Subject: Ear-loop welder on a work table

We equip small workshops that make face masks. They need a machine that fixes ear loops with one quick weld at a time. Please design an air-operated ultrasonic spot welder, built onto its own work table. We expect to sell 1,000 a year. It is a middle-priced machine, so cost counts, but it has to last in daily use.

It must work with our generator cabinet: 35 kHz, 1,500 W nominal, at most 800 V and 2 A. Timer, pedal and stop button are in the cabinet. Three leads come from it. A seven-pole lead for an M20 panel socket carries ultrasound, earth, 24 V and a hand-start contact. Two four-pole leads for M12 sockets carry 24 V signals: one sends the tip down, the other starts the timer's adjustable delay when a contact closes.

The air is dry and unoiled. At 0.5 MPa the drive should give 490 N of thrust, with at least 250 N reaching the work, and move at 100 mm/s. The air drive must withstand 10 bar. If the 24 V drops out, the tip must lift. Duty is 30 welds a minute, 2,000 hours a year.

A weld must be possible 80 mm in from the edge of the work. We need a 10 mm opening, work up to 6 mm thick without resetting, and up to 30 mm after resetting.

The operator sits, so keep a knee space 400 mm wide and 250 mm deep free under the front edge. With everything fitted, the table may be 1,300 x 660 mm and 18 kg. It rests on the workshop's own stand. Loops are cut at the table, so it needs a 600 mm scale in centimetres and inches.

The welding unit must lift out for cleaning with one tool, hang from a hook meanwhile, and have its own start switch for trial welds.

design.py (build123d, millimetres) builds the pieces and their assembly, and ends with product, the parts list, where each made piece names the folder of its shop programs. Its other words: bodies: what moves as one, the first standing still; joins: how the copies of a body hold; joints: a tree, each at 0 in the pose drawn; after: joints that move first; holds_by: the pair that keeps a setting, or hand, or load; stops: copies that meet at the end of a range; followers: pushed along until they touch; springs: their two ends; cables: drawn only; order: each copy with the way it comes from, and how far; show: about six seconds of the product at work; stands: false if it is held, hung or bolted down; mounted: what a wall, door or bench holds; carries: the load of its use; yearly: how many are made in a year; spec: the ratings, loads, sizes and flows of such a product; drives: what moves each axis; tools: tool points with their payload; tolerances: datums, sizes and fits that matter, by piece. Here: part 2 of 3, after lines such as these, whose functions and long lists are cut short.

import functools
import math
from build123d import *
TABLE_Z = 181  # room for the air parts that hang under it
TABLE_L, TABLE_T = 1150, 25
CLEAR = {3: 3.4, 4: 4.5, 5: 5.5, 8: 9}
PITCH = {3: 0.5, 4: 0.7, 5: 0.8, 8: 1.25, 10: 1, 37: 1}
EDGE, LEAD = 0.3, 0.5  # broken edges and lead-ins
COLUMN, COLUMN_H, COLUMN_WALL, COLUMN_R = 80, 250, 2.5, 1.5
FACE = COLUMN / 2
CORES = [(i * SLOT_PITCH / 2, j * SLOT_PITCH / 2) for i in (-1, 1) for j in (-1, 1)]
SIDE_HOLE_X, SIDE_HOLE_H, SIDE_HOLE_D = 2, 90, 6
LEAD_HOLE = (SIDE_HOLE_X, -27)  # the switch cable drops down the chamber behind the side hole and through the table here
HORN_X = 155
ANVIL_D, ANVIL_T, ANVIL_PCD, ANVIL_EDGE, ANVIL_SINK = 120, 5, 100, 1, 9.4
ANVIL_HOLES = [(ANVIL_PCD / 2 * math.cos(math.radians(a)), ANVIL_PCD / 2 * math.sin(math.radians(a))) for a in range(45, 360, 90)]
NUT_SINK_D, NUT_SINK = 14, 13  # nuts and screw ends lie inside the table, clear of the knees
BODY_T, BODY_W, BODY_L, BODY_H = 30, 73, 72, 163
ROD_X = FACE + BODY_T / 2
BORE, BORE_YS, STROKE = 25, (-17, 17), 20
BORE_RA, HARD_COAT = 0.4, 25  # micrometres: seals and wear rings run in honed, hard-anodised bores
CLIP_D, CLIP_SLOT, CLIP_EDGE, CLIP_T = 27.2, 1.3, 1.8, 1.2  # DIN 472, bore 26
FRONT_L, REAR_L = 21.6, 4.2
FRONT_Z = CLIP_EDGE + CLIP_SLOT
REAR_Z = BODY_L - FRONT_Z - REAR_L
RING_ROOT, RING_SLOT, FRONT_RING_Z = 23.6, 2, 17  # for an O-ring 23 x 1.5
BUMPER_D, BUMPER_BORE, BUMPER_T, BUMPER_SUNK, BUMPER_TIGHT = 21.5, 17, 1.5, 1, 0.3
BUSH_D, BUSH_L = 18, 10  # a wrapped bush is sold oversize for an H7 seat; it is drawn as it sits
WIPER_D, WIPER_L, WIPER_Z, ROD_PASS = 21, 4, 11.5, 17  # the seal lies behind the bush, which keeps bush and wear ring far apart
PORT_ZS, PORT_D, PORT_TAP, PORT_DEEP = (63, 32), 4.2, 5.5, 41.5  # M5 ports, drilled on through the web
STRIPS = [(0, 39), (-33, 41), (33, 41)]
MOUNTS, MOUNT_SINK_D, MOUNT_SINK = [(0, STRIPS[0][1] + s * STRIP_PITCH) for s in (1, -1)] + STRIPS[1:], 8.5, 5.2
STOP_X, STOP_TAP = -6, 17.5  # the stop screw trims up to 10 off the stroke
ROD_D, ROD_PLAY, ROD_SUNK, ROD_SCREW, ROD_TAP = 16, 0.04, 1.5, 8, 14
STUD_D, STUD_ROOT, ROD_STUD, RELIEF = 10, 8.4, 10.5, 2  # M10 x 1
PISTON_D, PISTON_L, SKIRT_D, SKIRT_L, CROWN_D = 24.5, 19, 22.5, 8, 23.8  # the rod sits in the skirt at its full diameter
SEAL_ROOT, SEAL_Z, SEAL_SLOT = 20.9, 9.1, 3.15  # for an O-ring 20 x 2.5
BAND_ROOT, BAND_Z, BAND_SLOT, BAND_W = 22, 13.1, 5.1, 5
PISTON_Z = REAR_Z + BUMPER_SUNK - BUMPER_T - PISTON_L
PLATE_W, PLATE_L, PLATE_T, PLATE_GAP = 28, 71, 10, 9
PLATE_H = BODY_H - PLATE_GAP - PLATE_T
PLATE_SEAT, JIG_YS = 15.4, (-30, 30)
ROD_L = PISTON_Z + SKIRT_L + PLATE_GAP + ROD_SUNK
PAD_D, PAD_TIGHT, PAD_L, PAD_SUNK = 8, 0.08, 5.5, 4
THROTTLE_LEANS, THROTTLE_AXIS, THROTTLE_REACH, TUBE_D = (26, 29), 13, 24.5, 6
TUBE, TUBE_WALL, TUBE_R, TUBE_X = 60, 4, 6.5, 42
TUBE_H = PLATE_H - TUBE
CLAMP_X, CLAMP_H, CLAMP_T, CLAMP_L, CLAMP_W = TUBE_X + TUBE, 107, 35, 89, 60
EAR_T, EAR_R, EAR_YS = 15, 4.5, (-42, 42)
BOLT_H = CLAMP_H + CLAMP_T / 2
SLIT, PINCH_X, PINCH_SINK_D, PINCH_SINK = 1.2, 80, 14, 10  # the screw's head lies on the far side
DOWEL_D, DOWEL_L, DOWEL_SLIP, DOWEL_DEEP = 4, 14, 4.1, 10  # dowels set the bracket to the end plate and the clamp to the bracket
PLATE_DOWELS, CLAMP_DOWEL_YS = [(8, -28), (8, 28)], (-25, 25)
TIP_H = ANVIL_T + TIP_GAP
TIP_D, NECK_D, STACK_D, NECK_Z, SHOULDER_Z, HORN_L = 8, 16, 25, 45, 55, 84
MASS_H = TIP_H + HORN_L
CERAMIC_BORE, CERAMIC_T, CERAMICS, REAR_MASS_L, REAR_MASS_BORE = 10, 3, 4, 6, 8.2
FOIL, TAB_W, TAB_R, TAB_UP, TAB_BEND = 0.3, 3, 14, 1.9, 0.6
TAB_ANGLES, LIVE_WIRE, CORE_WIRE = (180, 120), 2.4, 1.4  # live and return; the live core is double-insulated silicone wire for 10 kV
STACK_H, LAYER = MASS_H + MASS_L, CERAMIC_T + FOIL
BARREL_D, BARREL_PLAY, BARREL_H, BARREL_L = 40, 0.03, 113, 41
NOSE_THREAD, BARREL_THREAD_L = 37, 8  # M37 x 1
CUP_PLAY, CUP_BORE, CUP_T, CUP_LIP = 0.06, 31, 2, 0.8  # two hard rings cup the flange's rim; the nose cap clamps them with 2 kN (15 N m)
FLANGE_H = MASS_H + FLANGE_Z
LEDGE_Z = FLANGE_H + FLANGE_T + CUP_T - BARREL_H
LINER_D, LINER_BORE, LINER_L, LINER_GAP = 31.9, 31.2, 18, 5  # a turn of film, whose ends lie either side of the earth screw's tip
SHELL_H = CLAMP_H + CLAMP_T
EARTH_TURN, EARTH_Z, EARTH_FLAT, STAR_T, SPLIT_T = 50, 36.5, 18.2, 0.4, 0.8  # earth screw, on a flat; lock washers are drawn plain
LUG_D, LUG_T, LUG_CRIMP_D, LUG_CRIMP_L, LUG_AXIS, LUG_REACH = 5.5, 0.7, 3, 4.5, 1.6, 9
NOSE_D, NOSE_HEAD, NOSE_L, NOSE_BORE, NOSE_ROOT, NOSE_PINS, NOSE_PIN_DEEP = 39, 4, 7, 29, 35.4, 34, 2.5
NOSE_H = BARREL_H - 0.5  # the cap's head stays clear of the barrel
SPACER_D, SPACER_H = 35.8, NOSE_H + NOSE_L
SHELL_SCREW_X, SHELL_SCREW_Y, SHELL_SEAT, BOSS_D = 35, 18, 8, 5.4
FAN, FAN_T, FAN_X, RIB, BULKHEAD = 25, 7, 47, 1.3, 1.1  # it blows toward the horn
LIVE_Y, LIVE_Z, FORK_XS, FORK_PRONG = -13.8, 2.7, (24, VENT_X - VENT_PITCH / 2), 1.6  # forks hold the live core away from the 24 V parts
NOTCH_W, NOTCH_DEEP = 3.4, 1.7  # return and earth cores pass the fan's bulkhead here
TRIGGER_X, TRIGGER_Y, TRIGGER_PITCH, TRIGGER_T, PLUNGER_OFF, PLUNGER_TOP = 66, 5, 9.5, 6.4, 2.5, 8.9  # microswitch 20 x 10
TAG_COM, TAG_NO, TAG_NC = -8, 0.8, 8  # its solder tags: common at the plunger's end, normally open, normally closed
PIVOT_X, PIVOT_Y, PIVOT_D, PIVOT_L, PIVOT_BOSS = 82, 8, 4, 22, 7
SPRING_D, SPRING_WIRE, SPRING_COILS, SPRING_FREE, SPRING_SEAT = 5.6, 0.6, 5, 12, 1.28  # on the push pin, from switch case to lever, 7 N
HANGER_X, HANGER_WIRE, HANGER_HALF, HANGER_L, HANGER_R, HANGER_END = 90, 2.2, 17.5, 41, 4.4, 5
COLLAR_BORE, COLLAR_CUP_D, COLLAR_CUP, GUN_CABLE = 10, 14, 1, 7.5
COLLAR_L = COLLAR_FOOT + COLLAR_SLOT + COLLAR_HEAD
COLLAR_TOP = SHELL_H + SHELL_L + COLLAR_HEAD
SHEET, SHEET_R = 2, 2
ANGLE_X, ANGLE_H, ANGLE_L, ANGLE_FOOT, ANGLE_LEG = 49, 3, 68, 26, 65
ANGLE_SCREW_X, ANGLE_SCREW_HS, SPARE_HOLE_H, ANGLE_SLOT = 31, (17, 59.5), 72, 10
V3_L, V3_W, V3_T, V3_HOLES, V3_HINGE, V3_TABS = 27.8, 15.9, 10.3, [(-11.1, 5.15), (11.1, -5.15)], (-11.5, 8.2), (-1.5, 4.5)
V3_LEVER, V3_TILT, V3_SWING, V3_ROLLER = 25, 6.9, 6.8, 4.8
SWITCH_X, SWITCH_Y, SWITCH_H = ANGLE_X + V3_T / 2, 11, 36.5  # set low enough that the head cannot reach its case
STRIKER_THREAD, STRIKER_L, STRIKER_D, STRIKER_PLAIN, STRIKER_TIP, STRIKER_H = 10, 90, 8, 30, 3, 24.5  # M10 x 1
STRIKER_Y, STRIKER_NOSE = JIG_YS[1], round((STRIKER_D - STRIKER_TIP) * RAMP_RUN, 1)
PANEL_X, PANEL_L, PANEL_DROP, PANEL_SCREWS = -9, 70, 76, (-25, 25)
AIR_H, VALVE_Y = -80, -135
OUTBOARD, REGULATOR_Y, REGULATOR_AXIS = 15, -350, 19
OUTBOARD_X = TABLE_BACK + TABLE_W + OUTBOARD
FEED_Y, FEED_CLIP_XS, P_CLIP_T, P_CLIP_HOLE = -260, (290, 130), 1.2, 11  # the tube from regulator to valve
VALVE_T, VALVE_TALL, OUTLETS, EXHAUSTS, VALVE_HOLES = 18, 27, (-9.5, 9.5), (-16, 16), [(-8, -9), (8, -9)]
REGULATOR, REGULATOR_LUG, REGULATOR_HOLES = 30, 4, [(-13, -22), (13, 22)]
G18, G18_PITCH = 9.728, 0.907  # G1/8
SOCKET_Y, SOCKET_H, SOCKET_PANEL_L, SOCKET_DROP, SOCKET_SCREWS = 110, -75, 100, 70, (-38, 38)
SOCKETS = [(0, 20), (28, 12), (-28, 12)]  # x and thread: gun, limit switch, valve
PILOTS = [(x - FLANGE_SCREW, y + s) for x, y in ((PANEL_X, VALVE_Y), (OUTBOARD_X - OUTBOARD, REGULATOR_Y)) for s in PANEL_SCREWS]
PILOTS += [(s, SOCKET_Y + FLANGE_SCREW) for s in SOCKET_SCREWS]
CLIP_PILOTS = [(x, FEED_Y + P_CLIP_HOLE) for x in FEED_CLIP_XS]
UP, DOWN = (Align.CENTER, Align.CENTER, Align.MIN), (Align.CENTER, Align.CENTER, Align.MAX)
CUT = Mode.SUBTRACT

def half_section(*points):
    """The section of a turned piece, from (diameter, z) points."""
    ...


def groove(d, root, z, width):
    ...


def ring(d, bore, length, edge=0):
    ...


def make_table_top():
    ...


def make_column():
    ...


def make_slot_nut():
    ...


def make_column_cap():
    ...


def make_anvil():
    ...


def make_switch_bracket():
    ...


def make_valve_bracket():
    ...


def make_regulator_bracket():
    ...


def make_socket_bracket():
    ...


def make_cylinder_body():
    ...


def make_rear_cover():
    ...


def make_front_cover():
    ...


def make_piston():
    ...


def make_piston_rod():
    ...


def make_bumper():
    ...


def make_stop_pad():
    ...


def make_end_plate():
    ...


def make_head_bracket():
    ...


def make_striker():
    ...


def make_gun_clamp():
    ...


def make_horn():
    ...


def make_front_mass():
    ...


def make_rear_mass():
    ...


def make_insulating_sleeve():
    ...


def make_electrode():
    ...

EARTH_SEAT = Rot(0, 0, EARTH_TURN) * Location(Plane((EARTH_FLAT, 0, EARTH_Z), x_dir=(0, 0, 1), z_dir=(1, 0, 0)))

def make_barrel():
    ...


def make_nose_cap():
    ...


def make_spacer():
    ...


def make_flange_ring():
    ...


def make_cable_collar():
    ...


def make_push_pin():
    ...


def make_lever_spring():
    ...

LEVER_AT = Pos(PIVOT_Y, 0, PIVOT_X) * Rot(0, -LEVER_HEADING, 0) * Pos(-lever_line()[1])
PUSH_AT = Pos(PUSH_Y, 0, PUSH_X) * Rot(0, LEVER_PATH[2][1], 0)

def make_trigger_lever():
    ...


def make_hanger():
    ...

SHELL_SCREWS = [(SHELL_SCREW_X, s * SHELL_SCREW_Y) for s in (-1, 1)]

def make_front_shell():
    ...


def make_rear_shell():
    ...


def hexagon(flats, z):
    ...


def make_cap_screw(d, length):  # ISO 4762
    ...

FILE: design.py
def make_anvil_screw():  # ISO 10642 M4x25
    with BuildPart() as screw:
        revolve(half_section((0, -25), (3.2, -25), (4, -24.6), (4, -2.48), (8.96, 0), (0, 0)), Axis.Z)
        extrude(hexagon(2.5, 0), amount=-1.8, mode=CUT)
    return screw.part


def make_tapping_screw(d, length):
    head, high = 1.9 * d, 0.83 * d
    with BuildPart() as screw:
        revolve(half_section((0, -length), (0.2 * d, -length), (d, 0.8 * d - length), (d, 0), (head, 0), (head, 0.58 * high), (0.66 * head, high), (0, high)), Axis.Z)
        with BuildSketch(Plane.XY.offset(high)):
            Rectangle(d, d / 4)
            Rectangle(d / 4, d)
        extrude(amount=-high / 2, mode=CUT)
    return screw.part


def make_earth_screw():  # ISO 7045 M3x4
    with BuildPart() as screw:
        revolve(half_section((0, -4), (2.3, -4), (3, -3.64), (3, 0), (5.6, 0), (5.6, 1.1), (4.8, 1.9), (3.2, 2.4), (0, 2.4)), Axis.Z)
        with BuildSketch(Plane.XY.offset(2.4)):
            Rectangle(3, 0.7)
            Rectangle(0.7, 3)
        extrude(amount=-1.5, mode=CUT)
    return screw.part


def make_horn_stud():  # ISO 4026 M8x20
    with BuildPart() as stud:
        Cylinder(4, 20, align=DOWN)
        chamfer(stud.edges().sort_by(Axis.Z)[0], 0.6)
        extrude(hexagon(4, 0), amount=-6, mode=CUT)
    return stud.part


def make_stop_screw():  # ISO 4017 M5x20
    with BuildPart() as screw:
        extrude(hexagon(8, 0), amount=3.5)
        Cylinder(2.5, 20, align=DOWN)
    return screw.part


def make_nut(d, flats, high):
    with BuildPart() as nut:
        revolve(half_section((d, 0), (0.98 * flats, 0), (1.2 * flats, flats / 16), (1.2 * flats, high - flats / 16), (0.98 * flats, high), (d, high)), Axis.Z)
        extrude(hexagon(flats, 0), amount=high, mode=Mode.INTERSECT)
    return nut.part


def make_ear_nut():  # ISO 7040 M8
    with BuildPart() as nut:
        add(make_nut(8, 13, 6.8))
        revolve(half_section((8, 6.8), (12.2, 6.8), (10.4, 9.2), (8, 9.2)), Axis.Z)
    return nut.part


def make_o_ring(bore, cord):
    with BuildPart() as seal:
        Torus((bore + cord) / 2, cord / 2)
    return seal.part


def make_wiper_seal():
    lip = ROD_D - 0.6
    with BuildPart() as seal:
        revolve(half_section((ROD_PASS, 0), (WIPER_D, 0), (WIPER_D, 3.6), (WIPER_D - 1.5, 3.6), (ROD_D + 2.5, 2), (ROD_D + 1.5, 3.6),
                             (lip, 3.2), (ROD_D + 0.4, 1.8), (lip, 0.5)), Axis.Z)
    return seal.part


def make_wear_ring():
    with BuildPart() as band:
        add(ring(BORE - 0.04, BAND_ROOT, BAND_W))
        Box(BORE, 1, BAND_W, align=(Align.MIN, Align.CENTER, Align.MIN), mode=CUT)
    return band.part


def make_barrel_liner():
    with BuildPart() as liner:
        add(ring(LINER_D, LINER_BORE, LINER_L))
        Box(LINER_D, LINER_GAP, LINER_L, align=(Align.MIN, Align.CENTER, Align.MIN), mode=CUT)
    return liner.part


def make_circlip():  # DIN 472 26 x 1.2, as it sits in its groove
    with BuildPart() as clip:
        with BuildSketch():
            Circle(CLIP_D / 2)
            with Locations((0, -0.6)):
                Circle(CLIP_D / 2 - 2.2, mode=CUT)
            with Locations((-4.7, -10.2), (4.7, -10.2)):
                Circle(2.1)
                Circle(1, mode=CUT)
            Rectangle(5.6, CLIP_D, align=(Align.CENTER, Align.MAX), mode=CUT)
        extrude(amount=CLIP_T)
    return clip.part


THROTTLE_MOUTH = Plane((0, 0, THROTTLE_AXIS), x_dir=(0, 1, 0), z_dir=(1, 0, 0))


def make_throttle_stud():
    with BuildPart() as stud:
        revolve(half_section((0, -4), (5, -4), (5, 0), (8, 0), (8, 20), (11, 20), (11, 22), (9, 23), (4, 23), (4, 16), (0, 16)), Axis.Z)
        extrude(hexagon(10, 0), amount=4)
        Hole(1.3)
        with Locations(THROTTLE_MOUTH):
            Cylinder(1.1, 6, align=UP, mode=CUT)
    return stud.part


def make_throttle_body():
    with BuildPart() as body:
        with Locations((0, 0, 4)):
            Cylinder(6.5, 16, align=UP)
        with Locations(THROTTLE_MOUTH):
            Cylinder(4.8, 8, align=UP)
            with Locations((0, 0, 7)):
                Cylinder(6.2, 13, align=UP)
            Cylinder(1.2, 21, align=UP, mode=CUT)
            with Locations((0, 0, 21)):
                CounterBoreHole(TUBE_D / 2 + 0.1, 4, 4, 13)
        Hole(4)
    return body.part


def make_throttle_ring():
    with BuildPart() as guide:
        with Locations(THROTTLE_MOUTH.offset(20)):
            Cylinder(6.2, 1.5, align=UP)
            Hole(4)
    return guide.part


def make_throttle_collar():
    with BuildPart() as collar:
        with Locations(THROTTLE_MOUTH.offset(THROTTLE_REACH)):
            Cylinder(6.4, 2.4, align=DOWN)
            Cylinder(4, 7.5, align=DOWN)
            Hole(TUBE_D / 2 + 0.1)
    return collar.part


def make_throttle_needle():
    with BuildPart() as needle:
        revolve(half_section((0, 14), (2, 16), (4, 16), (4, 30), (0, 30)), Axis.Z)
        for z, d, high in ((23, 9, 2.5), (29, 8, 4)):  # knurled lock nut and knob
            with BuildSketch(Plane.XY.offset(z)):
                Circle(d / 2)
                with PolarLocations(d / 2, 18):
                    Rectangle(0.5, 0.5, rotation=45, mode=CUT)
            extrude(amount=high)
    return needle.part


def make_limit_switch():
    """V3 microswitch about its middle plane: the lever lies toward +y, the two tabs toward +x."""
    with BuildPart() as case:
        Box(V3_L, V3_W, V3_T)
        fillet(case.edges().filter_by(Axis.Z), 1)
        with Locations(*[(*V3_HINGE, s * (V3_T / 2 - 1.2)) for s in (-1, 1)]):
            Box(3, 2, 2.4)
        with Locations(V3_HINGE):
            Cylinder(0.8, V3_T - 2, mode=CUT)
        with Locations(*V3_HOLES):
            Hole(1.55)
        with Locations((6.3, V3_W / 2)):
            Cylinder(2, 12, rotation=(90, 0, 0), mode=CUT)
        with Locations(*[(V3_L / 2 + 3.5, y) for y in V3_TABS]):
            Box(9, 0.5, 4.8)
    return case.part


def make_limit_switch_lever():
    with BuildPart() as lever:
        with Locations(V3_HINGE):
            Cylinder(0.7, V3_T - 2.2)
        with Locations(Location(V3_HINGE, V3_TILT)):
            with Locations((V3_LEVER / 2, 0.65)):
                Box(V3_LEVER, 0.5, 5.2)
            with Locations(*[(V3_LEVER, 2.1, z) for z in (-2.35, 2.35)]):
                Box(3, 3.4, 0.5)
            with Locations((V3_LEVER, 1.2 + V3_ROLLER / 2)):
                Cylinder(V3_ROLLER / 2, 4)
                Cylinder(0.8, 5.6)
        with Locations(Location((6.3, 10.85, 0), (90, 0, 0))):
            Cylinder(1.5, 4, align=UP)
    return lever.part


RECEPTACLE_L = 14


def make_receptacle():
    with BuildPart() as sleeve:
        with BuildSketch():
            RectangleRounded(6.6, 3.4, 1)
            Rectangle(4.8, 0.45, mode=CUT)  # sprung on a tab 4.8 x 0.5, IEC 61210
        extrude(amount=8)
        with BuildSketch(Plane.XY.offset(8)):
            RectangleRounded(5.4, 3.4, 1.5)
        extrude(amount=RECEPTACLE_L - 8)
        with Locations((0, 0, RECEPTACLE_L)):
            Hole(CORE_WIRE / 2 + 0.1, 4)
    return sleeve.part


def make_ring_terminal():
    with BuildPart() as lug:
        with BuildSketch():
            Circle(LUG_D / 2)
            Rectangle(LUG_REACH, LUG_CRIMP_D, align=(Align.MIN, Align.CENTER))
            Circle(3.2 / 2, mode=CUT)
        extrude(amount=LUG_T)
        with Locations(Plane((LUG_REACH, 0, LUG_AXIS), z_dir=(1, 0, 0))):
            Cylinder(LUG_CRIMP_D / 2, LUG_CRIMP_L, align=DOWN)
            Hole(CORE_WIRE / 2, LUG_CRIMP_L)
    return lug.part


def make_trigger_switch():
    with BuildPart() as case:
        with Locations((0, 2.2)):
            Box(19.8, 10.2, TRIGGER_T)
        with GridLocations(TRIGGER_PITCH, 0, 2, 1):
            Hole(2.35 / 2)
        with Locations((-PLUNGER_OFF, 6.2)):
            Cylinder(1.08, 2.4, rotation=(90, 0, 0), mode=CUT)
        with Locations(*[(x, -6.1) for x in (TAG_COM, TAG_NO, TAG_NC)]):
            Box(0.5, 6.4, 3.2)
    return case.part


def make_trigger_plunger():
    with BuildPart() as plunger:
        with Locations(Location((-PLUNGER_OFF, PLUNGER_TOP, 0), (90, 0, 0))):
            Cylinder(1.05, 2.9, align=UP)
    return plunger.part


def make_fan():
    with BuildPart() as fan:
        with BuildSketch():
            RectangleRounded(FAN, FAN, 1.5)
            Circle(FAN / 2 - 0.8, mode=CUT)
        extrude(amount=FAN_T / 2, both=True)
        Cylinder(6.5, FAN_T)
        with Locations((0, 0, 0.5 - FAN_T / 2)), PolarLocations(9.5, 4, 45):
            Box(7, 1.5, 1)
        with Locations((0, 0, 0.6)), PolarLocations(8.4, 7):
            Box(5, 5.5, 0.6, rotation=(40, 0, 0))
    return fan.part


VALVE_PORTS = [(x, 1) for x in OUTLETS] + [(x, -1) for x in (0, *EXHAUSTS)]
GLAND_X, GLAND_Y = 76, 27.5


def make_valve_body():  # spool and inner passages are left out
    with BuildPart() as body:
        Box(60, VALVE_TALL, VALVE_T, align=UP)
        fillet(body.edges().filter_by(Axis.X), 1)
        with Locations(*VALVE_HOLES):
            Hole(1.65)
        with Locations(*[(x, s * VALVE_TALL / 2, VALVE_T / 2) for x, s in VALVE_PORTS]):
            Cylinder(G18 / 2, 16, rotation=(90, 0, 0), mode=CUT)
        with Locations((-32.5, 0, VALVE_T / 2)):
            Box(5, VALVE_TALL - 1, VALVE_T - 0.6)
    return body.part


def make_valve_coil():
    with BuildPart() as coil:
        with Locations((49, -0.5, VALVE_T / 2)):
            Box(38, 26, VALVE_T - 0.4)
        with Locations((55.5, 25.5, VALVE_T / 2)):  # its plug
            Box(25, 26, VALVE_T - 2)
        with Locations((69.5, -0.5, VALVE_T / 2)):
            Cylinder(6, 5, rotation=(0, 90, 0))
        with Locations(Plane((GLAND_X, GLAND_Y, VALVE_T / 2), z_dir=(1, 0, 0))):
            Cylinder(6.5, 12, align=DOWN)
            Hole(2.1, 12)
    return coil.part


FITTING_L = 19


def make_fitting():
    with BuildPart() as fitting:
        revolve(half_section((0, -6), (G18, -6), (G18, 0), (11.8, 0), (11.8, 16.5), (8, 16.5), (8, 17.6), (10, 17.6), (10, FITTING_L), (0, FITTING_L)), Axis.Z)
        extrude(hexagon(13, 0), amount=5)
        with Locations((0, 0, FITTING_L)):
            CounterBoreHole(2.25, TUBE_D / 2 + 0.1, 17)
    return fitting.part


def make_silencer():
    with BuildPart() as silencer:
        revolve(half_section((0, -6), (G18, -6), (G18, 4), (7, 17), (0, 17)), Axis.Z)
        extrude(hexagon(12, 0), amount=4)
        Hole(2.25, 12)
    return silencer.part


def make_regulator():
    """It lies on its lug, with the bowl toward +x and the ports along y."""
    with BuildPart() as unit:
        Box(36, 54, REGULATOR_LUG, align=UP)
        with Locations(*REGULATOR_HOLES):
            Hole(CLEAR[4] / 2)
        with Locations((0, 0, REGULATOR_AXIS)):
            Box(REGULATOR, REGULATOR, REGULATOR)
            for x, d, length in ((50, 27, 70), (93, 8, 16), (-29, 24, 28)):  # bowl, drain, knob
                with Locations((x, 0)):
                    Cylinder(d / 2, length, rotation=(0, 90, 0))
            with Locations((0, 0, REGULATOR / 2)):  # gauge
                Cylinder(13, 12, align=UP)
            with GridLocations(0, REGULATOR, 1, 2):
                Cylinder(G18 / 2, 16, rotation=(90, 0, 0), mode=CUT)
            Cylinder(2, REGULATOR, rotation=(90, 0, 0), mode=CUT)
    return unit.part


SHUT_OFF_L, SHUT_OFF_NECK, SHUT_OFF_SLEEVE, SHUT_OFF_TRAVEL = 42, 5, 20, 7


def make_shut_off_valve():  # drawn open; seals and vent holes are left out
    head = SHUT_OFF_NECK + SHUT_OFF_SLEEVE + SHUT_OFF_TRAVEL
    with BuildPart() as stem:
        revolve(half_section((0, -6), (G18, -6), (G18, 0), (12, 0), (12, head), (0, head)), Axis.Z)
        extrude(hexagon(14, 0), amount=SHUT_OFF_NECK)
        extrude(hexagon(14, head), amount=SHUT_OFF_L - head)
        with Locations((0, 0, SHUT_OFF_L)):
            CounterBoreHole(2.25, G18 / 2, 8)
    return stem.part


def make_tube_clip():
    r, t, end = (TUBE_D + P_CLIP_T) / 2, P_CLIP_T, P_CLIP_HOLE + 5
    with BuildPart() as clip:
        with BuildSketch(Plane.XZ):
            Rectangle(end, 2 * t, align=Align.MIN)
            with Locations((0, r + t / 2)):
                Circle(r + t / 2)
                Circle(r - t / 2, mode=CUT)
        extrude(amount=5, both=True)
        with Locations((P_CLIP_HOLE, 0)):
            Hole(4.4 / 2)
    return clip.part


HOOD_L = 28


def make_socket(d, cable, poles):
    """Keyed panel socket: its flange bears on z = 0, and a hood behind the panel clamps the cable."""
    with BuildPart() as socket:
        revolve(half_section((0, -14), (cable + 0.1, -14), (cable + 0.1, -HOOD_L), (cable + 4, -HOOD_L), (d - 1.5, -20), (d - 1.5, -8), (d, -8), (d, 0),
                             (d + 4, 0), (d + 4, 2), (d, 2), (d, 8), (d - 3, 8), (d - 3, 1), (0, 1)), Axis.Z)
        with Locations((0, 0, 1)):
            with PolarLocations(d / 4.5, poles):
                Cylinder(d / 20, 6, align=UP)
            with Locations((0, d / 2 - 1.5)):
                Box(1.5, 1.6, 7, align=UP)
    return socket.part


PLUG_D, PLUG_L, PLUG_THREAD, PLUG_SEAT, PLUG_GRIP, PLUG_NOSE, PLUG_CABLE = 18.5, 36, 16, 10, 6, 13, 14


def make_gun_socket():
    """Keyed feed-through: the generator's plug goes on at the flange's side, the gun's behind the panel."""
    d, back = SOCKETS[0][1], -PLUG_SEAT - PLUG_GRIP
    with BuildPart() as socket:
        add(make_socket(d, GUN_CABLE, 7))
        split(bisect_by=Plane.XY.offset(-8))
        revolve(half_section((0, -8), (PLUG_THREAD, -8), (PLUG_THREAD, back), (PLUG_NOSE, back), (PLUG_NOSE, -PLUG_SEAT), (0, -PLUG_SEAT)), Axis.Z)
    return socket.part


def make_gun_plug():  # its ring is drawn as one with it, and key and contacts are left out
    with BuildPart() as plug:
        revolve(half_section((0, 0), (PLUG_NOSE - 0.2, 0), (PLUG_NOSE - 0.2, PLUG_GRIP), (PLUG_THREAD, PLUG_GRIP), (PLUG_THREAD, 0), (PLUG_D, 0), (PLUG_D, 9),
                             (15, 9), (15, 26), (12, 30), (12, PLUG_L), (0, PLUG_L)), Axis.Z)
        with Locations((0, 0, PLUG_L)):
            Hole(GUN_CABLE / 2, PLUG_CABLE)
    return plug.part


BUSH_BELOW, TIE_W = 8, 4.7


def make_cable_bush():
    with BuildPart() as bush:
        revolve(half_section((GUN_CABLE, -BUSH_BELOW), (9.5, -BUSH_BELOW), *groove(12, COLLAR_BORE + 0.2, COLLAR_CUP - COLLAR_L, COLLAR_L - COLLAR_CUP),
                             (11, 1.5), (GUN_CABLE, 1.5)), Axis.Z)
    return bush.part


def make_cable_tie():
    r = GUN_CABLE / 2
    with BuildPart() as tie:
        Cylinder(r + 1, 2.5)
        with Locations((-r - 1.8, 0)):
            Box(3.6, 5, TIE_W)
        Hole(r)
    return tie.part


def make_column_grommet():
    with BuildPart() as grommet:
        revolve(half_section((4, LEAD), (SIDE_HOLE_D + 0.2, LEAD), (SIDE_HOLE_D + 0.2, COLUMN_WALL), (7.5, COLUMN_WALL), (5.5, 4.5), (4, 4.5)), Axis.Z)
    return grommet.part


# ---------------------------------------------------------------- places

X, Y, Z, NX, NY, NZ = (1, 0, 0), (0, 1, 0), (0, 0, 1), (-1, 0, 0), (0, -1, 0), (0, 0, -1)


def spot(x, y, h):
    return [x, y, TABLE_Z + h]


def at(x, y, h, z_dir=Z, x_dir=None):
    return Location(Plane(tuple(spot(x, y, h)), x_dir=x_dir or (Z if z_dir[0] else X), z_dir=z_dir))


def in_bores(z, turn=0):
    return [at(ROD_X, y, BODY_H + z) * Rot(0, 0, turn) for y in BORE_YS]


def on_gun(h, turn=0):
    return at(HORN_X, 0, h) * Rot(0, 0, turn)


HOUSING = at(HORN_X, 0, SHELL_H, Y, Z)
EARTH = on_gun(BARREL_H) * EARTH_SEAT
THROTTLES = [at(ROD_X, -BODY_W / 2, BODY_H + z, NY, Z) * Rot(0, 0, lean) for z, lean in zip(PORT_ZS, THROTTLE_LEANS)]
LIMIT = at(SWITCH_X, SWITCH_Y, SWITCH_H, X, NZ)
VALVE = at(PANEL_X, VALVE_Y, AIR_H, X, NZ)
STOP_H = PLATE_H + PLATE_T + PAD_L - PAD_SUNK
REAR_MASS_H = STACK_H + CERAMICS * LAYER
RECEPTACLE_H = SWITCH_H - V3_L / 2 - 1
REGULATOR_X = OUTBOARD_X + REGULATOR_AXIS
SHUT_OFF = at(REGULATOR_X, REGULATOR_Y - REGULATOR / 2, AIR_H, NY)
LEVER_SPRING = on_gun(SHELL_H) * PUSH_AT * Pos(0, 0, -SPRING_SEAT)

if __name__ == "__main__":
    m3x16, m3x25, m4x12, m4x20, m4x35, m5x12 = (make_cap_screw(*s) for s in ((3, 16), (3, 25), (4, 12), (4, 20), (4, 35), (5, 12)))
    m8x20, m8x30, m8x45 = (make_cap_screw(8, length) for length in (20, 30, 45))
    dowel, table_screw = ring(DOWEL_D, 0, DOWEL_L, 0.4), make_tapping_screw(4.2, 19)
    cover_ring, circlip, bumper, fitting, receptacle = make_o_ring(23, 1.5), make_circlip(), make_bumper(), make_fitting(), make_receptacle()
    assembly = Compound(children=[
        at(0, 0, 0) * make_table_top(),  # Table top-1
        at(0, 0, 0) * make_column(),  # Column-1
        at(0, 0, COLUMN_H) * make_column_cap(),  # Column cap-1
        at(SIDE_HOLE_X, -FACE, SIDE_HOLE_H, Y) * make_column_grommet(),  # Column grommet-1
        *[at(x, y, -TABLE_T, NZ) * ring(24, 8.4, 2) for x, y in CORES],  # Column washer
        *[at(x, y, -TABLE_T - 2, NZ) * m8x45 for x, y in CORES],  # Column bolt
        on_gun(0) * make_anvil(),  # Anvil-1
        *[at(HORN_X + x, y, ANVIL_T - (ANVIL_SINK - 8.96) / 2) * make_anvil_screw() for x, y in ANVIL_HOLES],  # Anvil screw
        *[at(HORN_X + x, y, NUT_SINK - TABLE_T, NZ) * ring(12, 4.3, 1) for x, y in ANVIL_HOLES],  # Anvil washer
        *[at(HORN_X + x, y, NUT_SINK - TABLE_T - 1, NZ) * make_nut(4, 7, 5) for x, y in ANVIL_HOLES],  # Anvil nut
        at(ANGLE_X, -FACE - SHEET, ANGLE_H + ANGLE_L / 2, Y, NZ) * make_switch_bracket(),  # Switch bracket-1
        *[at(ANGLE_SCREW_X, -FACE - SHEET, h, NY) * ring(9, 4.3, 0.8) for h in ANGLE_SCREW_HS],  # Switch bracket washer
        *[at(ANGLE_SCREW_X, -FACE - SHEET - 0.8, h, NY) * m4x20 for h in ANGLE_SCREW_HS],  # Switch bracket screw
        LIMIT * make_limit_switch(),  # Limit switch-1
        LIMIT * make_limit_switch_lever(),  # Limit switch lever-1
        *[at(ANGLE_X + V3_T, SWITCH_Y + v, SWITCH_H - u, X) * m3x16 for u, v in V3_HOLES],  # Limit switch screw
        *[at(ANGLE_X - SHEET, SWITCH_Y + v, SWITCH_H - u, NX) * ring(6, 3.2, STAR_T) for u, v in V3_HOLES],  # Toothed lock washer
        *[at(ANGLE_X - SHEET - STAR_T, SWITCH_Y + v, SWITCH_H - u, NX, Y) * make_nut(3, 5.5, 2.4) for u, v in V3_HOLES],  # Limit switch nut
        *[at(SWITCH_X, SWITCH_Y + v, RECEPTACLE_H, NZ) * receptacle for v in V3_TABS],  # Receptacle

        at(ROD_X, 0, BODY_H) * make_cylinder_body(),  # Cylinder body-1
        *[at(FACE + BODY_T - MOUNT_SINK, y, BODY_H + z, X) * m4x35 for y, z in MOUNTS],  # Cylinder screw
        *[at(FACE - COLUMN_WALL, y, BODY_H + z, X) * make_slot_nut() for y, z in STRIPS],  # Slot nut
        *[p * make_front_cover() for p in in_bores(FRONT_Z)],  # Front cover
        *[p * make_rear_cover() for p in in_bores(REAR_Z)],  # Rear cover
        *[p * cover_ring for p in in_bores(FRONT_Z + FRONT_RING_Z + RING_SLOT / 2) + in_bores(REAR_Z + REAR_L / 2)],  # Cover O-ring
        *[p * circlip for p in in_bores(FRONT_Z - CLIP_T) + in_bores(REAR_Z + REAR_L, 180)],  # Circlip
        *[p * bumper for p in in_bores(FRONT_Z + FRONT_L - BUMPER_SUNK) + in_bores(PISTON_Z + PISTON_L)],  # Bumper
        *[p * ring(BUSH_D, ROD_D, BUSH_L, EDGE) for p in in_bores(FRONT_Z)],  # Rod bush
        *[p * make_wiper_seal() for p in in_bores(FRONT_Z + WIPER_Z)],  # Wiper seal
        at(ROD_X + STOP_X, 0, STOP_H + 3.5, NZ) * make_stop_screw(),  # Stop screw-1
        at(ROD_X + STOP_X, 0, BODY_H, NZ) * make_nut(5, 8, 2.5),  # Stop nut-1
        *[p * make_throttle_stud() for p in THROTTLES],  # Throttle stud
        *[p * make_throttle_body() for p in THROTTLES],  # Throttle body
        *[p * make_throttle_ring() for p in THROTTLES],  # Throttle ring
        *[p * make_throttle_collar() for p in THROTTLES],  # Throttle collar
        *[p * make_throttle_needle() for p in THROTTLES],  # Throttle needle

        *[p * make_piston_rod() for p in in_bores(-PLATE_GAP - ROD_SUNK, 90)],  # Piston rod
        *[p * make_piston() for p in in_bores(PISTON_Z)],  # Piston
        *[p * make_o_ring(20, 2.5) for p in in_bores(PISTON_Z + SEAL_Z + SEAL_SLOT / 2)],  # Piston seal
        *[p * make_wear_ring() for p in in_bores(PISTON_Z + BAND_Z)],  # Wear ring
        at(ROD_X, 0, PLATE_H) * make_end_plate(),  # End plate-1
        at(ROD_X + STOP_X, 0, STOP_H - PAD_L) * make_stop_pad(),  # Stop pad-1
        *[at(ROD_X, y, PLATE_H, NZ) * m8x20 for y in BORE_YS],  # Rod screw
        *[at(ROD_X + x, y, PLATE_H + PLATE_T, NZ) * dowel for x, y in PLATE_DOWELS],  # Dowel
        *[at(CLAMP_X + DOWEL_DEEP, y, BOLT_H, NX) * dowel for y in CLAMP_DOWEL_YS],  # Dowel
        at(TUBE_X, 0, TUBE_H) * make_head_bracket(),  # Head bracket-1
        *[at(ROD_X, y, PLATE_H - TUBE_WALL, NZ) * m5x12 for y in JIG_YS],  # Head screw
        at(ROD_X, STRIKER_Y, STRIKER_H) * make_striker(),  # Striker-1
        at(ROD_X, STRIKER_Y, TUBE_H, NZ) * make_nut(STRIKER_THREAD, 14, 3),  # Striker lock nut-1
        at(CLAMP_X, 0, CLAMP_H) * make_gun_clamp(),  # Gun clamp-1
        *[at(CLAMP_X + EAR_T, y, BOLT_H, X) * m8x30 for y in EAR_YS],  # Ear bolt
        *[at(CLAMP_X - TUBE_WALL, y, BOLT_H, NX) * make_ear_nut() for y in EAR_YS],  # Ear nut
        at(CLAMP_X + PINCH_X, CLAMP_W / 2 - PINCH_SINK, BOLT_H, Y) * m8x45,  # Clamp screw-1

        on_gun(TIP_H) * make_horn(),  # Horn-1
        on_gun(MASS_H + 10) * make_horn_stud(),  # Horn stud-1
        on_gun(MASS_H) * make_front_mass(),  # Front mass-1
        *[on_gun(STACK_H + k * LAYER) * ring(STACK_D, CERAMIC_BORE, CERAMIC_T) for k in range(CERAMICS)],  # Ceramic ring
        *[on_gun(STACK_H + k * LAYER + CERAMIC_T, TAB_ANGLES[k % 2]) * make_electrode() for k in range(CERAMICS)],  # Electrode
        on_gun(STACK_H) * make_insulating_sleeve(),  # Insulating sleeve-1
        on_gun(REAR_MASS_H) * make_rear_mass(),  # Rear mass-1
        on_gun(REAR_MASS_H + REAR_MASS_L) * m8x30,  # Stack bolt-1
        on_gun(BARREL_H) * make_barrel(),  # Barrel-1
        on_gun(BARREL_H + LEDGE_Z, EARTH_TURN) * make_barrel_liner(),  # Barrel liner-1
        *[at(HORN_X, 0, h, way) * make_flange_ring() for h, way in ((FLANGE_H - CUP_T, Z), (BARREL_H + LEDGE_Z, NZ))],  # Flange ring
        on_gun(SPACER_H) * make_spacer(),  # Spacer-1
        on_gun(NOSE_H) * make_nose_cap(),  # Nose cap-1
        EARTH * ring(6, 3.2, STAR_T),  # Toothed lock washer-3
        EARTH * Pos(0, 0, STAR_T) * make_ring_terminal(),  # Earth lug-1
        EARTH * Pos(0, 0, STAR_T + LUG_T) * ring(6.2, 3.1, SPLIT_T),  # Spring washer-1
        EARTH * Pos(0, 0, STAR_T + LUG_T + SPLIT_T) * make_earth_screw(),  # Earth screw-1
        HOUSING * make_front_shell(),  # Front shell-1
        HOUSING * make_rear_shell(),  # Rear shell-1
        *[at(HORN_X + y, -SHELL_SEAT, SHELL_H + x, NY) * make_tapping_screw(2.2, 13) for x, y in SHELL_SCREWS],  # Shell screw
        on_gun(SHELL_H + FAN_X) * make_fan(),  # Fan-1
        HOUSING * Pos(TRIGGER_X, TRIGGER_Y) * make_trigger_switch(),  # Trigger switch-1
        HOUSING * Pos(TRIGGER_X, TRIGGER_Y) * make_trigger_plunger(),  # Trigger switch plunger-1
        on_gun(SHELL_H) * PUSH_AT * make_push_pin(),  # Push pin-1
        LEVER_SPRING * make_lever_spring(),  # Lever spring-1
        HOUSING * Pos(PIVOT_X, PIVOT_Y, -PIVOT_L / 2) * ring(PIVOT_D, 0, PIVOT_L, EDGE),  # Lever pin-1
        on_gun(SHELL_H) * LEVER_AT * make_trigger_lever(),  # Trigger lever-1
        on_gun(SHELL_H + HANGER_X) * make_hanger(),  # Hanger-1
        on_gun(COLLAR_TOP - COLLAR_L) * make_cable_collar(),  # Cable collar-1
        on_gun(COLLAR_TOP - COLLAR_CUP) * make_cable_bush(),  # Cable bush-1
        on_gun(COLLAR_TOP - COLLAR_CUP - BUSH_BELOW - TIE_W / 2) * make_cable_tie(),  # Cable tie-1

        at(PANEL_X, VALVE_Y, -TABLE_T, NZ, NY) * make_valve_bracket(),  # Valve bracket-1
        at(OUTBOARD_X, REGULATOR_Y, -TABLE_T, NZ, NY) * make_regulator_bracket(),  # Regulator bracket-1
        at(0, SOCKET_Y, -TABLE_T, NZ, NX) * make_socket_bracket(),  # Socket bracket-1
        *[at(x, FEED_Y, -TABLE_T, NZ, Y) * make_tube_clip() for x in FEED_CLIP_XS],  # Tube clip
        *[at(x, y, -TABLE_T - SHEET, NZ) * table_screw for x, y in PILOTS],  # Table screw
        *[at(x, y, -TABLE_T - 2 * P_CLIP_T, NZ) * table_screw for x, y in CLIP_PILOTS],  # Table screw
        VALVE * make_valve_body(),  # Solenoid valve-1
        VALVE * make_valve_coil(),  # Solenoid valve coil-1
        *[VALVE * Pos(u, v, VALVE_T) * m3x25 for u, v in VALVE_HOLES],  # Valve screw
        *[at(PANEL_X - SHEET, VALVE_Y + v, AIR_H - u, NX) * make_nut(3, 5.5, 4) for u, v in VALVE_HOLES],  # Valve nut
        at(OUTBOARD_X, REGULATOR_Y, AIR_H, X, NZ) * make_regulator(),  # Filter regulator-1
        *[at(OUTBOARD_X + REGULATOR_LUG, REGULATOR_Y + v, AIR_H - u, X) * m4x12 for u, v in REGULATOR_HOLES],  # Regulator screw
        *[at(OUTBOARD_X - SHEET, REGULATOR_Y + v, AIR_H - u, NX) * make_nut(4, 7, 5) for u, v in REGULATOR_HOLES],  # Regulator nut
        SHUT_OFF * make_shut_off_valve(),  # Shut-off valve-1
        SHUT_OFF * Pos(0, 0, SHUT_OFF_NECK) * ring(20, 12.1, SHUT_OFF_SLEEVE, 1),  # Shut-off sleeve-1
        *[at(0, VALVE_Y + s * VALVE_TALL / 2, AIR_H - u, (0, s, 0)) * fitting for u, s in VALVE_PORTS[:3]],  # Push-in fitting
        *[p * fitting for p in (at(REGULATOR_X, REGULATOR_Y + REGULATOR / 2, AIR_H, Y), SHUT_OFF * Pos(0, 0, SHUT_OFF_L))],  # Push-in fitting
        *[at(0, VALVE_Y - VALVE_TALL / 2, AIR_H - u, NY) * make_silencer() for u in EXHAUSTS],  # Silencer
        at(SOCKETS[0][0], SOCKET_Y + SHEET, SOCKET_H, Y) * make_gun_socket(),  # Gun socket-1
        at(SOCKETS[0][0], SOCKET_Y + SHEET - PLUG_SEAT, SOCKET_H, NY) * make_gun_plug(),  # Gun plug-1
        at(SOCKETS[0][0], SOCKET_Y, SOCKET_H, NY) * make_nut(SOCKETS[0][1], 23, 4),  # Gun socket nut-1
        *[at(x, SOCKET_Y + SHEET, SOCKET_H, Y) * make_socket(d, 4, 4) for x, d in SOCKETS[1:]],  # Signal socket
        *[at(x, SOCKET_Y, SOCKET_H, NY) * make_nut(d, 15, 3) for x, d in SOCKETS[1:]],  # Signal socket nut
    ])


# ---------------------------------------------------------------- cables and tubes

def run(body, *points):
    """Points (x, y, height, direction) of a line on one body."""
    return [[body, spot(x, y, h), list(Vector(way).normalized())] for x, y, h, way in points]


def in_gun(*points):
    return run("head", *[(HORN_X + x, y, h, way) for x, y, h, way in points])


def from_throttle(place):
    way = list((place * Pos(1, 0, 0)).position - place.position)
    return [["cylinder", list((place * Pos(reach, 0, THROTTLE_AXIS)).position), way] for reach in (8.5, THROTTLE_REACH)]


def to_valve(outlet):
    return run("frame", *[(0, VALVE_Y + VALVE_TALL / 2 + out, AIR_H - outlet, NY) for out in (FITTING_L + 40, 2.5)])


def to_socket(k, mouth=HOOD_L):
    return run("frame", *[(SOCKETS[k][0], SOCKET_Y + SHEET - mouth + deep, SOCKET_H, Y) for deep in (-14, 13.5)])


def on_tab(k, side=1):
    """Where a core is soldered to an electrode, counted from below."""
    x, y, _ = Vector(TAB_R, side * (TAB_W + CORE_WIRE) / 2).rotate(Axis.Z, TAB_ANGLES[1]) if k % 2 else (LIVE_Y, LIVE_Z, 0)
    return x, y, STACK_H + k * LAYER + CERAMIC_T + TAB_UP - LEAD, NZ


def to_receptacle(k):
    return run("frame", *[(SWITCH_X, SWITCH_Y + V3_TABS[k], RECEPTACLE_H - RECEPTACLE_L + deep, Z) for deep in (0, 3.8)])


def past_fan(side):
    return in_gun(*[(side * NOTCH_W / 4, (FAN + NOTCH_DEEP) / 2, SHELL_H + FAN_X + s * FAN_T, NZ) for s in (1, -1)])


def to_earth():
    return [["head", list((EARTH * Pos(reach, 0, STAR_T + LUG_AXIS)).position), list(NZ)] for reach in (LUG_REACH + 1, LUG_REACH - LUG_CRIMP_L)]


def line(d, finish, *runs):
    return {"d": d, "finish": finish, "through": [point for part in runs for point in part]}


SHEATH_END = COLLAR_TOP - 16
FORK = (53, -24, 8)
LINES = [
    line(GUN_CABLE, "black rubber", in_gun((0, 0, SHEATH_END, Z), (0, 0, COLLAR_TOP, (0.05, 0, 1)), (4, 0, 280, (-0.05, 0, 1))),
         run("frame", (88, 0, 344, NX), (24, 0, 312, (-0.62, 0, -0.78)), (4, 3, 262, (-0.1, 0, -1)), (4, 4, 225, NZ), (4, 5, -TABLE_T, NZ)), to_socket(0, PLUG_SEAT + PLUG_L)),
    line(TUBE_D, "black plastic", from_throttle(THROTTLES[0]),
         run("frame", (16, -25, 273, (-0.68, 0.73, 0)), (-6, 1, 250, (-0.15, 0.15, -1)), (-6, 2, 215, NZ), (-6, 1, -TABLE_T - 12, NZ)), to_valve(OUTLETS[1])),
    line(TUBE_D, "black plastic", from_throttle(THROTTLES[1]),
         run("frame", (27, -47, 247, (-0.4, 0.25, 0.88)), (10, -28, 265, (-0.55, 0.83, 0)), (-2, -6, 249, (-0.15, 0.35, -1)), (-2, -6, 205, NZ), (-2, -6, -TABLE_T, NZ)), to_valve(OUTLETS[0])),
    line(TUBE_D, "black plastic", run("frame", *[(0, VALVE_Y - VALVE_TALL / 2 - out, AIR_H, NY) for out in (2.5, FITTING_L + 5)],
                                      *[(x + s, FEED_Y, -TABLE_T - P_CLIP_T - TUBE_D / 2, X) for x in sorted(FEED_CLIP_XS) for s in (-8, 8)],
                                      *[(REGULATOR_X, REGULATOR_Y + REGULATOR / 2 + out, AIR_H, NY) for out in (FITTING_L + 5, 2.5)])),
    line(4, "black rubber", run("frame", (*FORK, (0, -1, 0.1)), (48, -70, 12, (-0.3, -1, 0.1)), (30, -92, 18, (-1, 0, 0.3)), (4, -80, 46, (-0.35, 0.35, 0.87)),
                                (-4, -63, 77, (0, 0.6, 0.8)), (SIDE_HOLE_X, -FACE, SIDE_HOLE_H, Y),
                                *[(*LEAD_HOLE, h, NZ) for h in (SIDE_HOLE_H - 16, -TABLE_T - 10)]), to_socket(1)),
    line(CORE_WIRE, "brown plastic", run("frame", (*FORK, (0, 1, -0.1)), (52, -8, 4, (0, 1, -0.3)), (SWITCH_X, 4, 2, Y)), to_receptacle(0)),
    line(CORE_WIRE, "blue plastic", run("frame", (*FORK, (0, 1, -0.1)), (58, -1, 3, (0, 1, -0.2)), (SWITCH_X + 1, 9, 1.2, (-0.3, 1, 0))), to_receptacle(1)),
    line(4, "black rubber", run("frame", *[(0, VALVE_Y + GLAND_Y, AIR_H - GLAND_X + deep, NZ) for deep in (11.5, -2)], (-2, -88, -177, Y), (-20, -5, -120, (-0.1, 0.7, 0.7))), to_socket(2)),
    # cores inside the gun: live, return, earth, links between like electrodes (two), the stack's earth link, trigger (two), fan (two)
    line(LIVE_WIRE, "red rubber", in_gun((-1.6, 0.8, SHEATH_END, NZ), (LIVE_Y, LIVE_Z, SHELL_H + FORK_XS[1] + 1, NZ), on_tab(2))),
    line(CORE_WIRE, "black plastic", in_gun((0.2, 2.2, SHEATH_END, NZ), (-2, 9, 212, (0, 0.4, -1))), past_fan(-1), in_gun(on_tab(3))),
    line(CORE_WIRE, "green plastic", in_gun((1.7, 1, SHEATH_END, NZ), (0, 9, 212, (0, 0.4, -1))), past_fan(1), to_earth()),
    *[line(d, colour, in_gun(on_tab(k + 2), on_tab(k))) for k, (d, colour) in enumerate(((LIVE_WIRE, "red rubber"), (CORE_WIRE, "black plastic")))],
    line(CORE_WIRE, "green plastic", in_gun((*on_tab(3, -1)[:3], Z), (3, 12, 168, X)), to_earth()),
    line(1, "white plastic", in_gun((0.5, -0.5, SHEATH_END, NZ), (0, -7, 207, NZ), (TRIGGER_Y - 7.5, -1.6, SHELL_H + TRIGGER_X + TAG_COM, Y))),
    line(1, "yellow plastic", in_gun((0.4, -2, SHEATH_END, NZ), (-2.5, -7, 215, NZ), (TRIGGER_Y - 7.5, -1.6, SHELL_H + TRIGGER_X + TAG_NO, Y))),
    *[line(1, colour, in_gun((-1.3 + s / 2, -2, SHEATH_END, NZ), (-10.7 + s / 2, -10 - s / 2, SHELL_H + FAN_X + FAN_T / 2, NZ))) for s, colour in ((1, "orange plastic"), (-1, "grey plastic"))],
]


# ---------------------------------------------------------------- product

def made(folder, material, finish, *threads, **more):
    return {"folder": folder, "material": material, "finish": finish, **({"threads": list(threads)} if threads else {}), **more}


def bought(name, material, finish, grams, *threads, **more):
    return {"bought": name, "material": material, "finish": finish, "grams": grams, **({"threads": list(threads)} if threads else {}), **more}


def thread(male, d, start, end, pitch=None):
    start, end = ([0, 0, p] if isinstance(p, (int, float)) else list(p) for p in (start, end))
    return {"male": male, "d": d, "pitch": pitch or PITCH[d], "from": start, "to": end}


def copies(count, *names):
    return [f"{name}-{k + 1}" for name in names for k in range(count)]


def put(names, way=None, travel=40, **more):
    return {"put": [names] if isinstance(names, str) else names, **({"from": list(way), "travel": travel} if way else {}), **more}


def group(name, *steps):
    return {"group": name, "steps": list(steps)}


ALU, EXTRUDED, FREE_STEEL, STAINLESS = "aluminium 6061-T6", "aluminium 6063-T6", "free-cutting steel 11SMnPb30", "stainless steel 304"
THROTTLE = "elbow throttle valve M5, 6 mm tube, meter-out, 10 bar"
THROTTLE_PIECES = ("Throttle stud", "Throttle body", "Throttle ring", "Throttle collar", "Throttle needle")
V3 = "limit microswitch, V3 pattern, normally open, with a 25 mm roller lever and two 4.8 tabs at its end, 5 A 250 V"
SUBMINIATURE = "subminiature microswitch with pin plunger and solder tags, 19.8 x 10.2 x 6.4, 5 A 250 V"
SOLENOID = "spring-return 5/2 solenoid air valve, G1/8 ports, coil 24 V 3 W"
SLIDE_VALVE = "3/2 hand slide valve G1/8, male to female, vents its outlet when shut, 10 bar"
GUN_SOCKET = "keyed high-voltage feed-through panel socket M20, 7 poles, 1 kV 5 A"
GUN_PLUG = "keyed high-voltage cable plug M16, 7 poles, 1 kV 5 A, with cable clamp"
SIGNAL_SOCKET = "keyed panel socket M12, 4 poles, 125 V 5 A, with cable clamp hood"
AIR_MPA = 0.5
THRUST = round(len(BORE_YS) * math.pi * BORE ** 2 / 4 * AIR_MPA, -1)
TURNS = 360 / PITCH[STRIKER_THREAD]  # degrees of the striker for each millimetre

product = {
    "name": "Pneumatic ultrasonic spot welder",
    "yearly": 1000,
    "pieces": {
        "Table top": made("table_top", "plywood", "#c6c6c2 paint"),
        "Column": made("column", EXTRUDED, "aluminium"),
        "Column cap": made("column_cap", "ABS", "#24272a plastic"),
        "Slot nut": made("slot_nut", "mild steel S235", "zinc steel"),
        "Anvil": made("anvil", "stainless steel 420", "stainless steel"),
        "Switch bracket": made("switch_bracket", "steel DC01", "zinc steel"),
        "Valve bracket": made("valve_bracket", "steel DC01", "zinc steel"),
        "Regulator bracket": made("regulator_bracket", "steel DC01", "zinc steel"),
        "Socket bracket": made("socket_bracket", "steel DC01", "zinc steel"),
        "Cylinder body": made("cylinder_body", EXTRUDED, "aluminium"),
        "Front cover": made("front_cover", ALU, "aluminium"),
        "Rear cover": made("rear_cover", ALU, "aluminium"),
        "Bumper": made("bumper", "TPU", "#d8c070 plastic"),
        "Piston rod": made("piston_rod", "steel C45", "chrome", thread(True, STUD_D, ROD_L + RELIEF, ROD_L + ROD_STUD)),
        "Piston": made("piston", ALU, "aluminium", thread(False, STUD_D, SKIRT_L, PISTON_L)),
        "End plate": made("end_plate", "alloy steel 42CrMo4", "blackened steel"),  # bought tempered: it bears the rod screws' heads
        "Stop pad": made("stop_pad", "acetal (POM)", "white plastic"),
        "Head bracket": made("head_bracket", STAINLESS, "stainless steel", thread(False, STRIKER_THREAD, *[(ROD_X - TUBE_X, STRIKER_Y, z) for z in (0, TUBE_WALL)])),
        "Striker": made("striker", FREE_STEEL, "blackened steel", thread(True, STRIKER_THREAD, STRIKER_PLAIN + 1, STRIKER_L)),
        "Gun clamp": made("gun_clamp", ALU, "aluminium"),
        "Horn": made("horn", "alloy steel 42CrMo4", "steel"),
        "Front mass": made("front_mass", "aluminium 7075-T6", "aluminium"),
        "Rear mass": made("rear_mass", "steel C45", "blackened steel"),
        "Electrode": made("electrode", "phosphor bronze", "bronze"),
        "Insulating sleeve": made("insulating_sleeve", "PA6", "white plastic"),
        "Barrel": made("barrel", FREE_STEEL, "blackened steel", thread(False, NOSE_THREAD, 0, BARREL_THREAD_L)),
        "Flange ring": made("flange_ring", "phenolic laminate", "brown plastic"),
        "Spacer": made("spacer", FREE_STEEL, "blackened steel"),
        "Nose cap": made("nose_cap", FREE_STEEL, "blackened steel", thread(True, NOSE_THREAD, RELIEF, NOSE_L)),
        "Front shell": made("front_shell", "PC-ABS V0", "black plastic"),
        "Rear shell": made("rear_shell", "PC-ABS V0", "black plastic"),
        "Push pin": made("push_pin", STAINLESS, "stainless steel"),
        "Lever spring": made("lever_spring", "spring steel", "steel"),
        "Trigger lever": made("trigger_lever", STAINLESS, "stainless steel"),
        "Hanger": made("hanger", "stainless spring steel 301", "stainless steel", flexible=True),
        "Cable collar": made("cable_collar", "brass C360", "nickel"),

        "Column bolt": {"bought": "ISO4762 M8x45"},
        "Column washer": bought("large or penny washer ISO7093 M8, 24 x 2, zinc steel", "mild steel", "zinc steel", 6.2),
        "Anvil screw": {"bought": "ISO10642 M4x25", "finish": "blackened steel"},
        "Anvil washer": bought("large or penny washer ISO7093 M4, 12 x 1, zinc steel", "mild steel", "zinc steel", 0.8),
        "Anvil nut": {"bought": "ISO10511 M4"},
        "Switch bracket washer": {"bought": "ISO7089 M4"},
        "Switch bracket screw": {"bought": "ISO4762 M4x20", "finish": "zinc steel"},
        "Limit switch": bought(V3, "pbt", "black plastic", 6.1),
        "Limit switch lever": bought(V3, STAINLESS, "stainless steel", 0.6),
        "Limit switch screw": {"bought": "ISO4762 M3x16"},
        "Limit switch nut": {"bought": "ISO4032 M3"},
        "Receptacle": bought("insulated push-on receptacle 4.8 x 0.5", "brass", "white plastic", 0.7),
        "Cylinder screw": {"bought": "ISO4762 M4x35"},
        "Cover O-ring": {"bought": "ORING 23x1.5", "material": "rubber NBR"},
        "Piston seal": {"bought": "ORING 20x2.5", "material": "rubber NBR"},
        "Circlip": bought("bore circlip DIN 472 26 x 1.2, groove 27.2 x 1.3", "spring steel", "blackened steel", 1.6, flexible=True),
        "Rod bush": bought("wrapped composite bush 16 x 18 x 10", "mild steel strip with sintered bronze and PTFE lining", "tin-plated steel", 4),
        "Wiper seal": bought("pneumatic rod wiper seal 16 x 21 x 3.6, NBR, 10 bar", "rubber NBR", "black rubber", 0.5),
        "Wear ring": bought("split piston guide ring 25 x 22 x 5, carbon-filled PTFE, 15 MPa", "PTFE", "black plastic", 1.1, flexible=True),
        "Stop screw": {"bought": "ISO4017 M5x20"},
        "Stop nut": {"bought": "ISO4035 M5"},
        "Throttle stud": bought(THROTTLE, "brass", "nickel", 9, thread(True, 5, 0, -4), thread(False, 4, 16, 23, 0.5)),
        "Throttle body": bought(THROTTLE, "pbt", "black plastic", 3.5),
        "Throttle ring": bought(THROTTLE, "brass", "nickel", 0.9),
        "Throttle collar": bought(THROTTLE, "pom", "#2a35b0 plastic", 0.4),
        "Throttle needle": bought(THROTTLE, "brass", "nickel", 4, thread(True, 4, 16, 23, 0.5)),
        "Rod screw": {"bought": "ISO4762 M8x20"},  # class 12.9, tightened to 25 kN
        "Dowel": {"bought": "ISO2338 4x14"},
        "Striker lock nut": bought("thin panel nut M10x1, hexagon 14, 3 thick, brass", "brass", "nickel", 2.5, thread(False, STRIKER_THREAD, 0, 3)),
        "Head screw": {"bought": "ISO4762 M5x12"},
        "Ear bolt": {"bought": "ISO4762 M8x30"},
        "Ear nut": {"bought": "ISO7040 M8"},
        "Clamp screw": {"bought": "ISO4762 M8x45", "finish": "zinc steel"},
        "Horn stud": {"bought": "ISO4026 M8x20"},
        "Stack bolt": {"bought": "ISO4762 M8x30"},
        "Ceramic ring": bought("piezoceramic ring PZT-8, 25 x 10 x 3, silvered", "ceramic", "#c9b98a plastic", 9.4),
        "Earth screw": {"bought": "ISO7045 M3x4"},
        "Spring washer": bought("split spring lock washer DIN 127 B M3, pressed flat", "spring steel", "zinc steel", 0.1),
        "Barrel liner": bought("self-adhesive polyester insulating tape 18 x 0.35, 7 kV, 94 long", "PET", "white plastic", 0.9),
        "Earth lug": bought("crimp ring terminal for M3, uninsulated, 0.5 to 1 mm2", "copper", "tin-plated steel", 0.4),
        "Toothed lock washer": bought("toothed lock washer DIN 6797 A M3, pressed flat", "spring steel", "zinc steel", 0.05),
        "Shell screw": {"bought": "TAPPING 2.2x13"},
        "Fan": bought("axial fan 25 x 25 x 7, 24 V 0.7 W", "pbt", "black plastic", 5),
        "Trigger switch": bought(SUBMINIATURE, "pbt", "black plastic", 1.6),
        "Trigger switch plunger": bought(SUBMINIATURE, "pbt", "red plastic", 0.02),
        "Lever pin": {"bought": "ISO2338 4x22"},
        "Cable bush": bought("rubber cable grommet sleeve for a 10 mm hole, grips 7.5 mm cable", "rubber", "black rubber", 0.5),
        "Cable tie": bought("nylon cable tie, 2.5 wide, 80 N, tail cut off", "pa66", "white plastic", 0.2, flexible=True),
        "Column grommet": bought("rubber sleeve grommet for a 6 mm hole, grips 4 mm cable", "rubber", "black rubber", 0.1),
        "Table screw": {"bought": "TAPPING 4.2x19"},
        "Solenoid valve": bought(SOLENOID, "aluminium", "aluminium", 61,
                                 *[thread(False, G18, *[(x, s * (VALVE_TALL / 2 - deep), VALVE_T / 2) for deep in (0, 8)], G18_PITCH) for x, s in VALVE_PORTS]),
        "Solenoid valve coil": bought(SOLENOID, "pa6 over copper", "black plastic", 60),
        "Valve screw": {"bought": "ISO4762 M3x25"},
        "Valve nut": {"bought": "ISO10511 M3"},
        "Filter regulator": bought("miniature filter regulator G1/8, 40 um, 0.5 to 8 bar, with gauge", "aluminium", "dark grey paint", 130,
                                   *[thread(False, G18, *[(0, s * (REGULATOR / 2 - deep), REGULATOR_AXIS) for deep in (0, 8)], G18_PITCH) for s in (-1, 1)]),
        "Shut-off valve": bought(SLIDE_VALVE, "brass", "nickel", 40, thread(True, G18, 0, -6, G18_PITCH), thread(False, G18, SHUT_OFF_L, SHUT_OFF_L - 8, G18_PITCH)),
        "Shut-off sleeve": bought(SLIDE_VALVE, "aluminium", "#c0281e paint", 10),
        "Tube clip": bought("nylon P-clip 6 mm, 10 wide, M4, black", "pa6", "black plastic", 0.65),
        "Regulator screw": {"bought": "ISO4762 M4x12"},
        "Regulator nut": {"bought": "ISO10511 M4"},
        "Push-in fitting": bought("push-in pneumatic fitting G1/8, 6 mm tube, straight, 10 bar", "brass", "nickel", 14.4, thread(True, G18, 0, -6, G18_PITCH)),
        "Silencer": bought("sintered bronze exhaust silencer G1/8", "brass", "bronze", 8, thread(True, G18, 0, -6, G18_PITCH)),
        "Gun socket": bought(GUN_SOCKET, "zinc", "nickel", 24, thread(True, 20, 0, -8, 1), thread(True, PLUG_THREAD, -8, -PLUG_SEAT - PLUG_GRIP, 1)),
        "Gun plug": bought(GUN_PLUG, "zinc", "nickel", 20, thread(False, PLUG_THREAD, 0, PLUG_GRIP, 1)),
        "Gun socket nut": bought("panel nut M20 x 1", "brass", "nickel", 4.5, thread(False, 20, 0, 4, 1)),
        "Signal socket": bought(SIGNAL_SOCKET, "zinc", "nickel", 11, thread(True, 12, 0, -8, 1)),
        "Signal socket nut": bought("panel nut M12 x 1", "brass", "nickel", 2, thread(False, 12, 0, 3, 1)),
    },
    # Size and roughness of the bores hold after anodising.
    "tolerances": {"Cylinder body": {"features": [{"at": [0, y, PISTON_Z], "size": "H7", "ra": BORE_RA} for y in BORE_YS]}},
    "bodies": {
        "frame": ["Table top-1", "Column-1"],
        "cylinder": copies(1, "Cylinder body", "Stop screw", "Stop nut") + copies(2, "Front cover", "Rear cover", "Rod bush", "Wiper seal", *THROTTLE_PIECES)
        + copies(3, "Slot nut") + copies(4, "Cylinder screw", "Cover O-ring", "Circlip", "Bumper"),
        "head": copies(1, "End plate", "Stop pad", "Head bracket", "Gun clamp", "Clamp screw", "Horn", "Horn stud", "Front mass", "Insulating sleeve", "Rear mass", "Stack bolt",
                       "Barrel", "Barrel liner", "Spacer", "Nose cap", "Earth lug", "Spring washer", "Earth screw", "Lever spring",
                       "Front shell", "Rear shell", "Fan", "Trigger switch", "Lever pin", "Cable collar", "Cable bush", "Cable tie")
        + copies(2, "Piston rod", "Piston", "Piston seal", "Wear ring", "Rod screw", "Head screw", "Ear bolt", "Ear nut", "Flange ring", "Shell screw")
        + copies(CERAMICS, "Ceramic ring", "Electrode") + copies(4, "Dowel") + ["Toothed lock washer-3"],
        "striker": ["Striker-1"],
        "lock nut": ["Striker lock nut-1"],
        "air sleeve": ["Shut-off sleeve-1"],
        "limit lever": ["Limit switch lever-1"],
        "trigger": ["Trigger lever-1", "Push pin-1"],
        "plunger": ["Trigger switch plunger-1"],
        "hanger": ["Hanger-1"],
    },
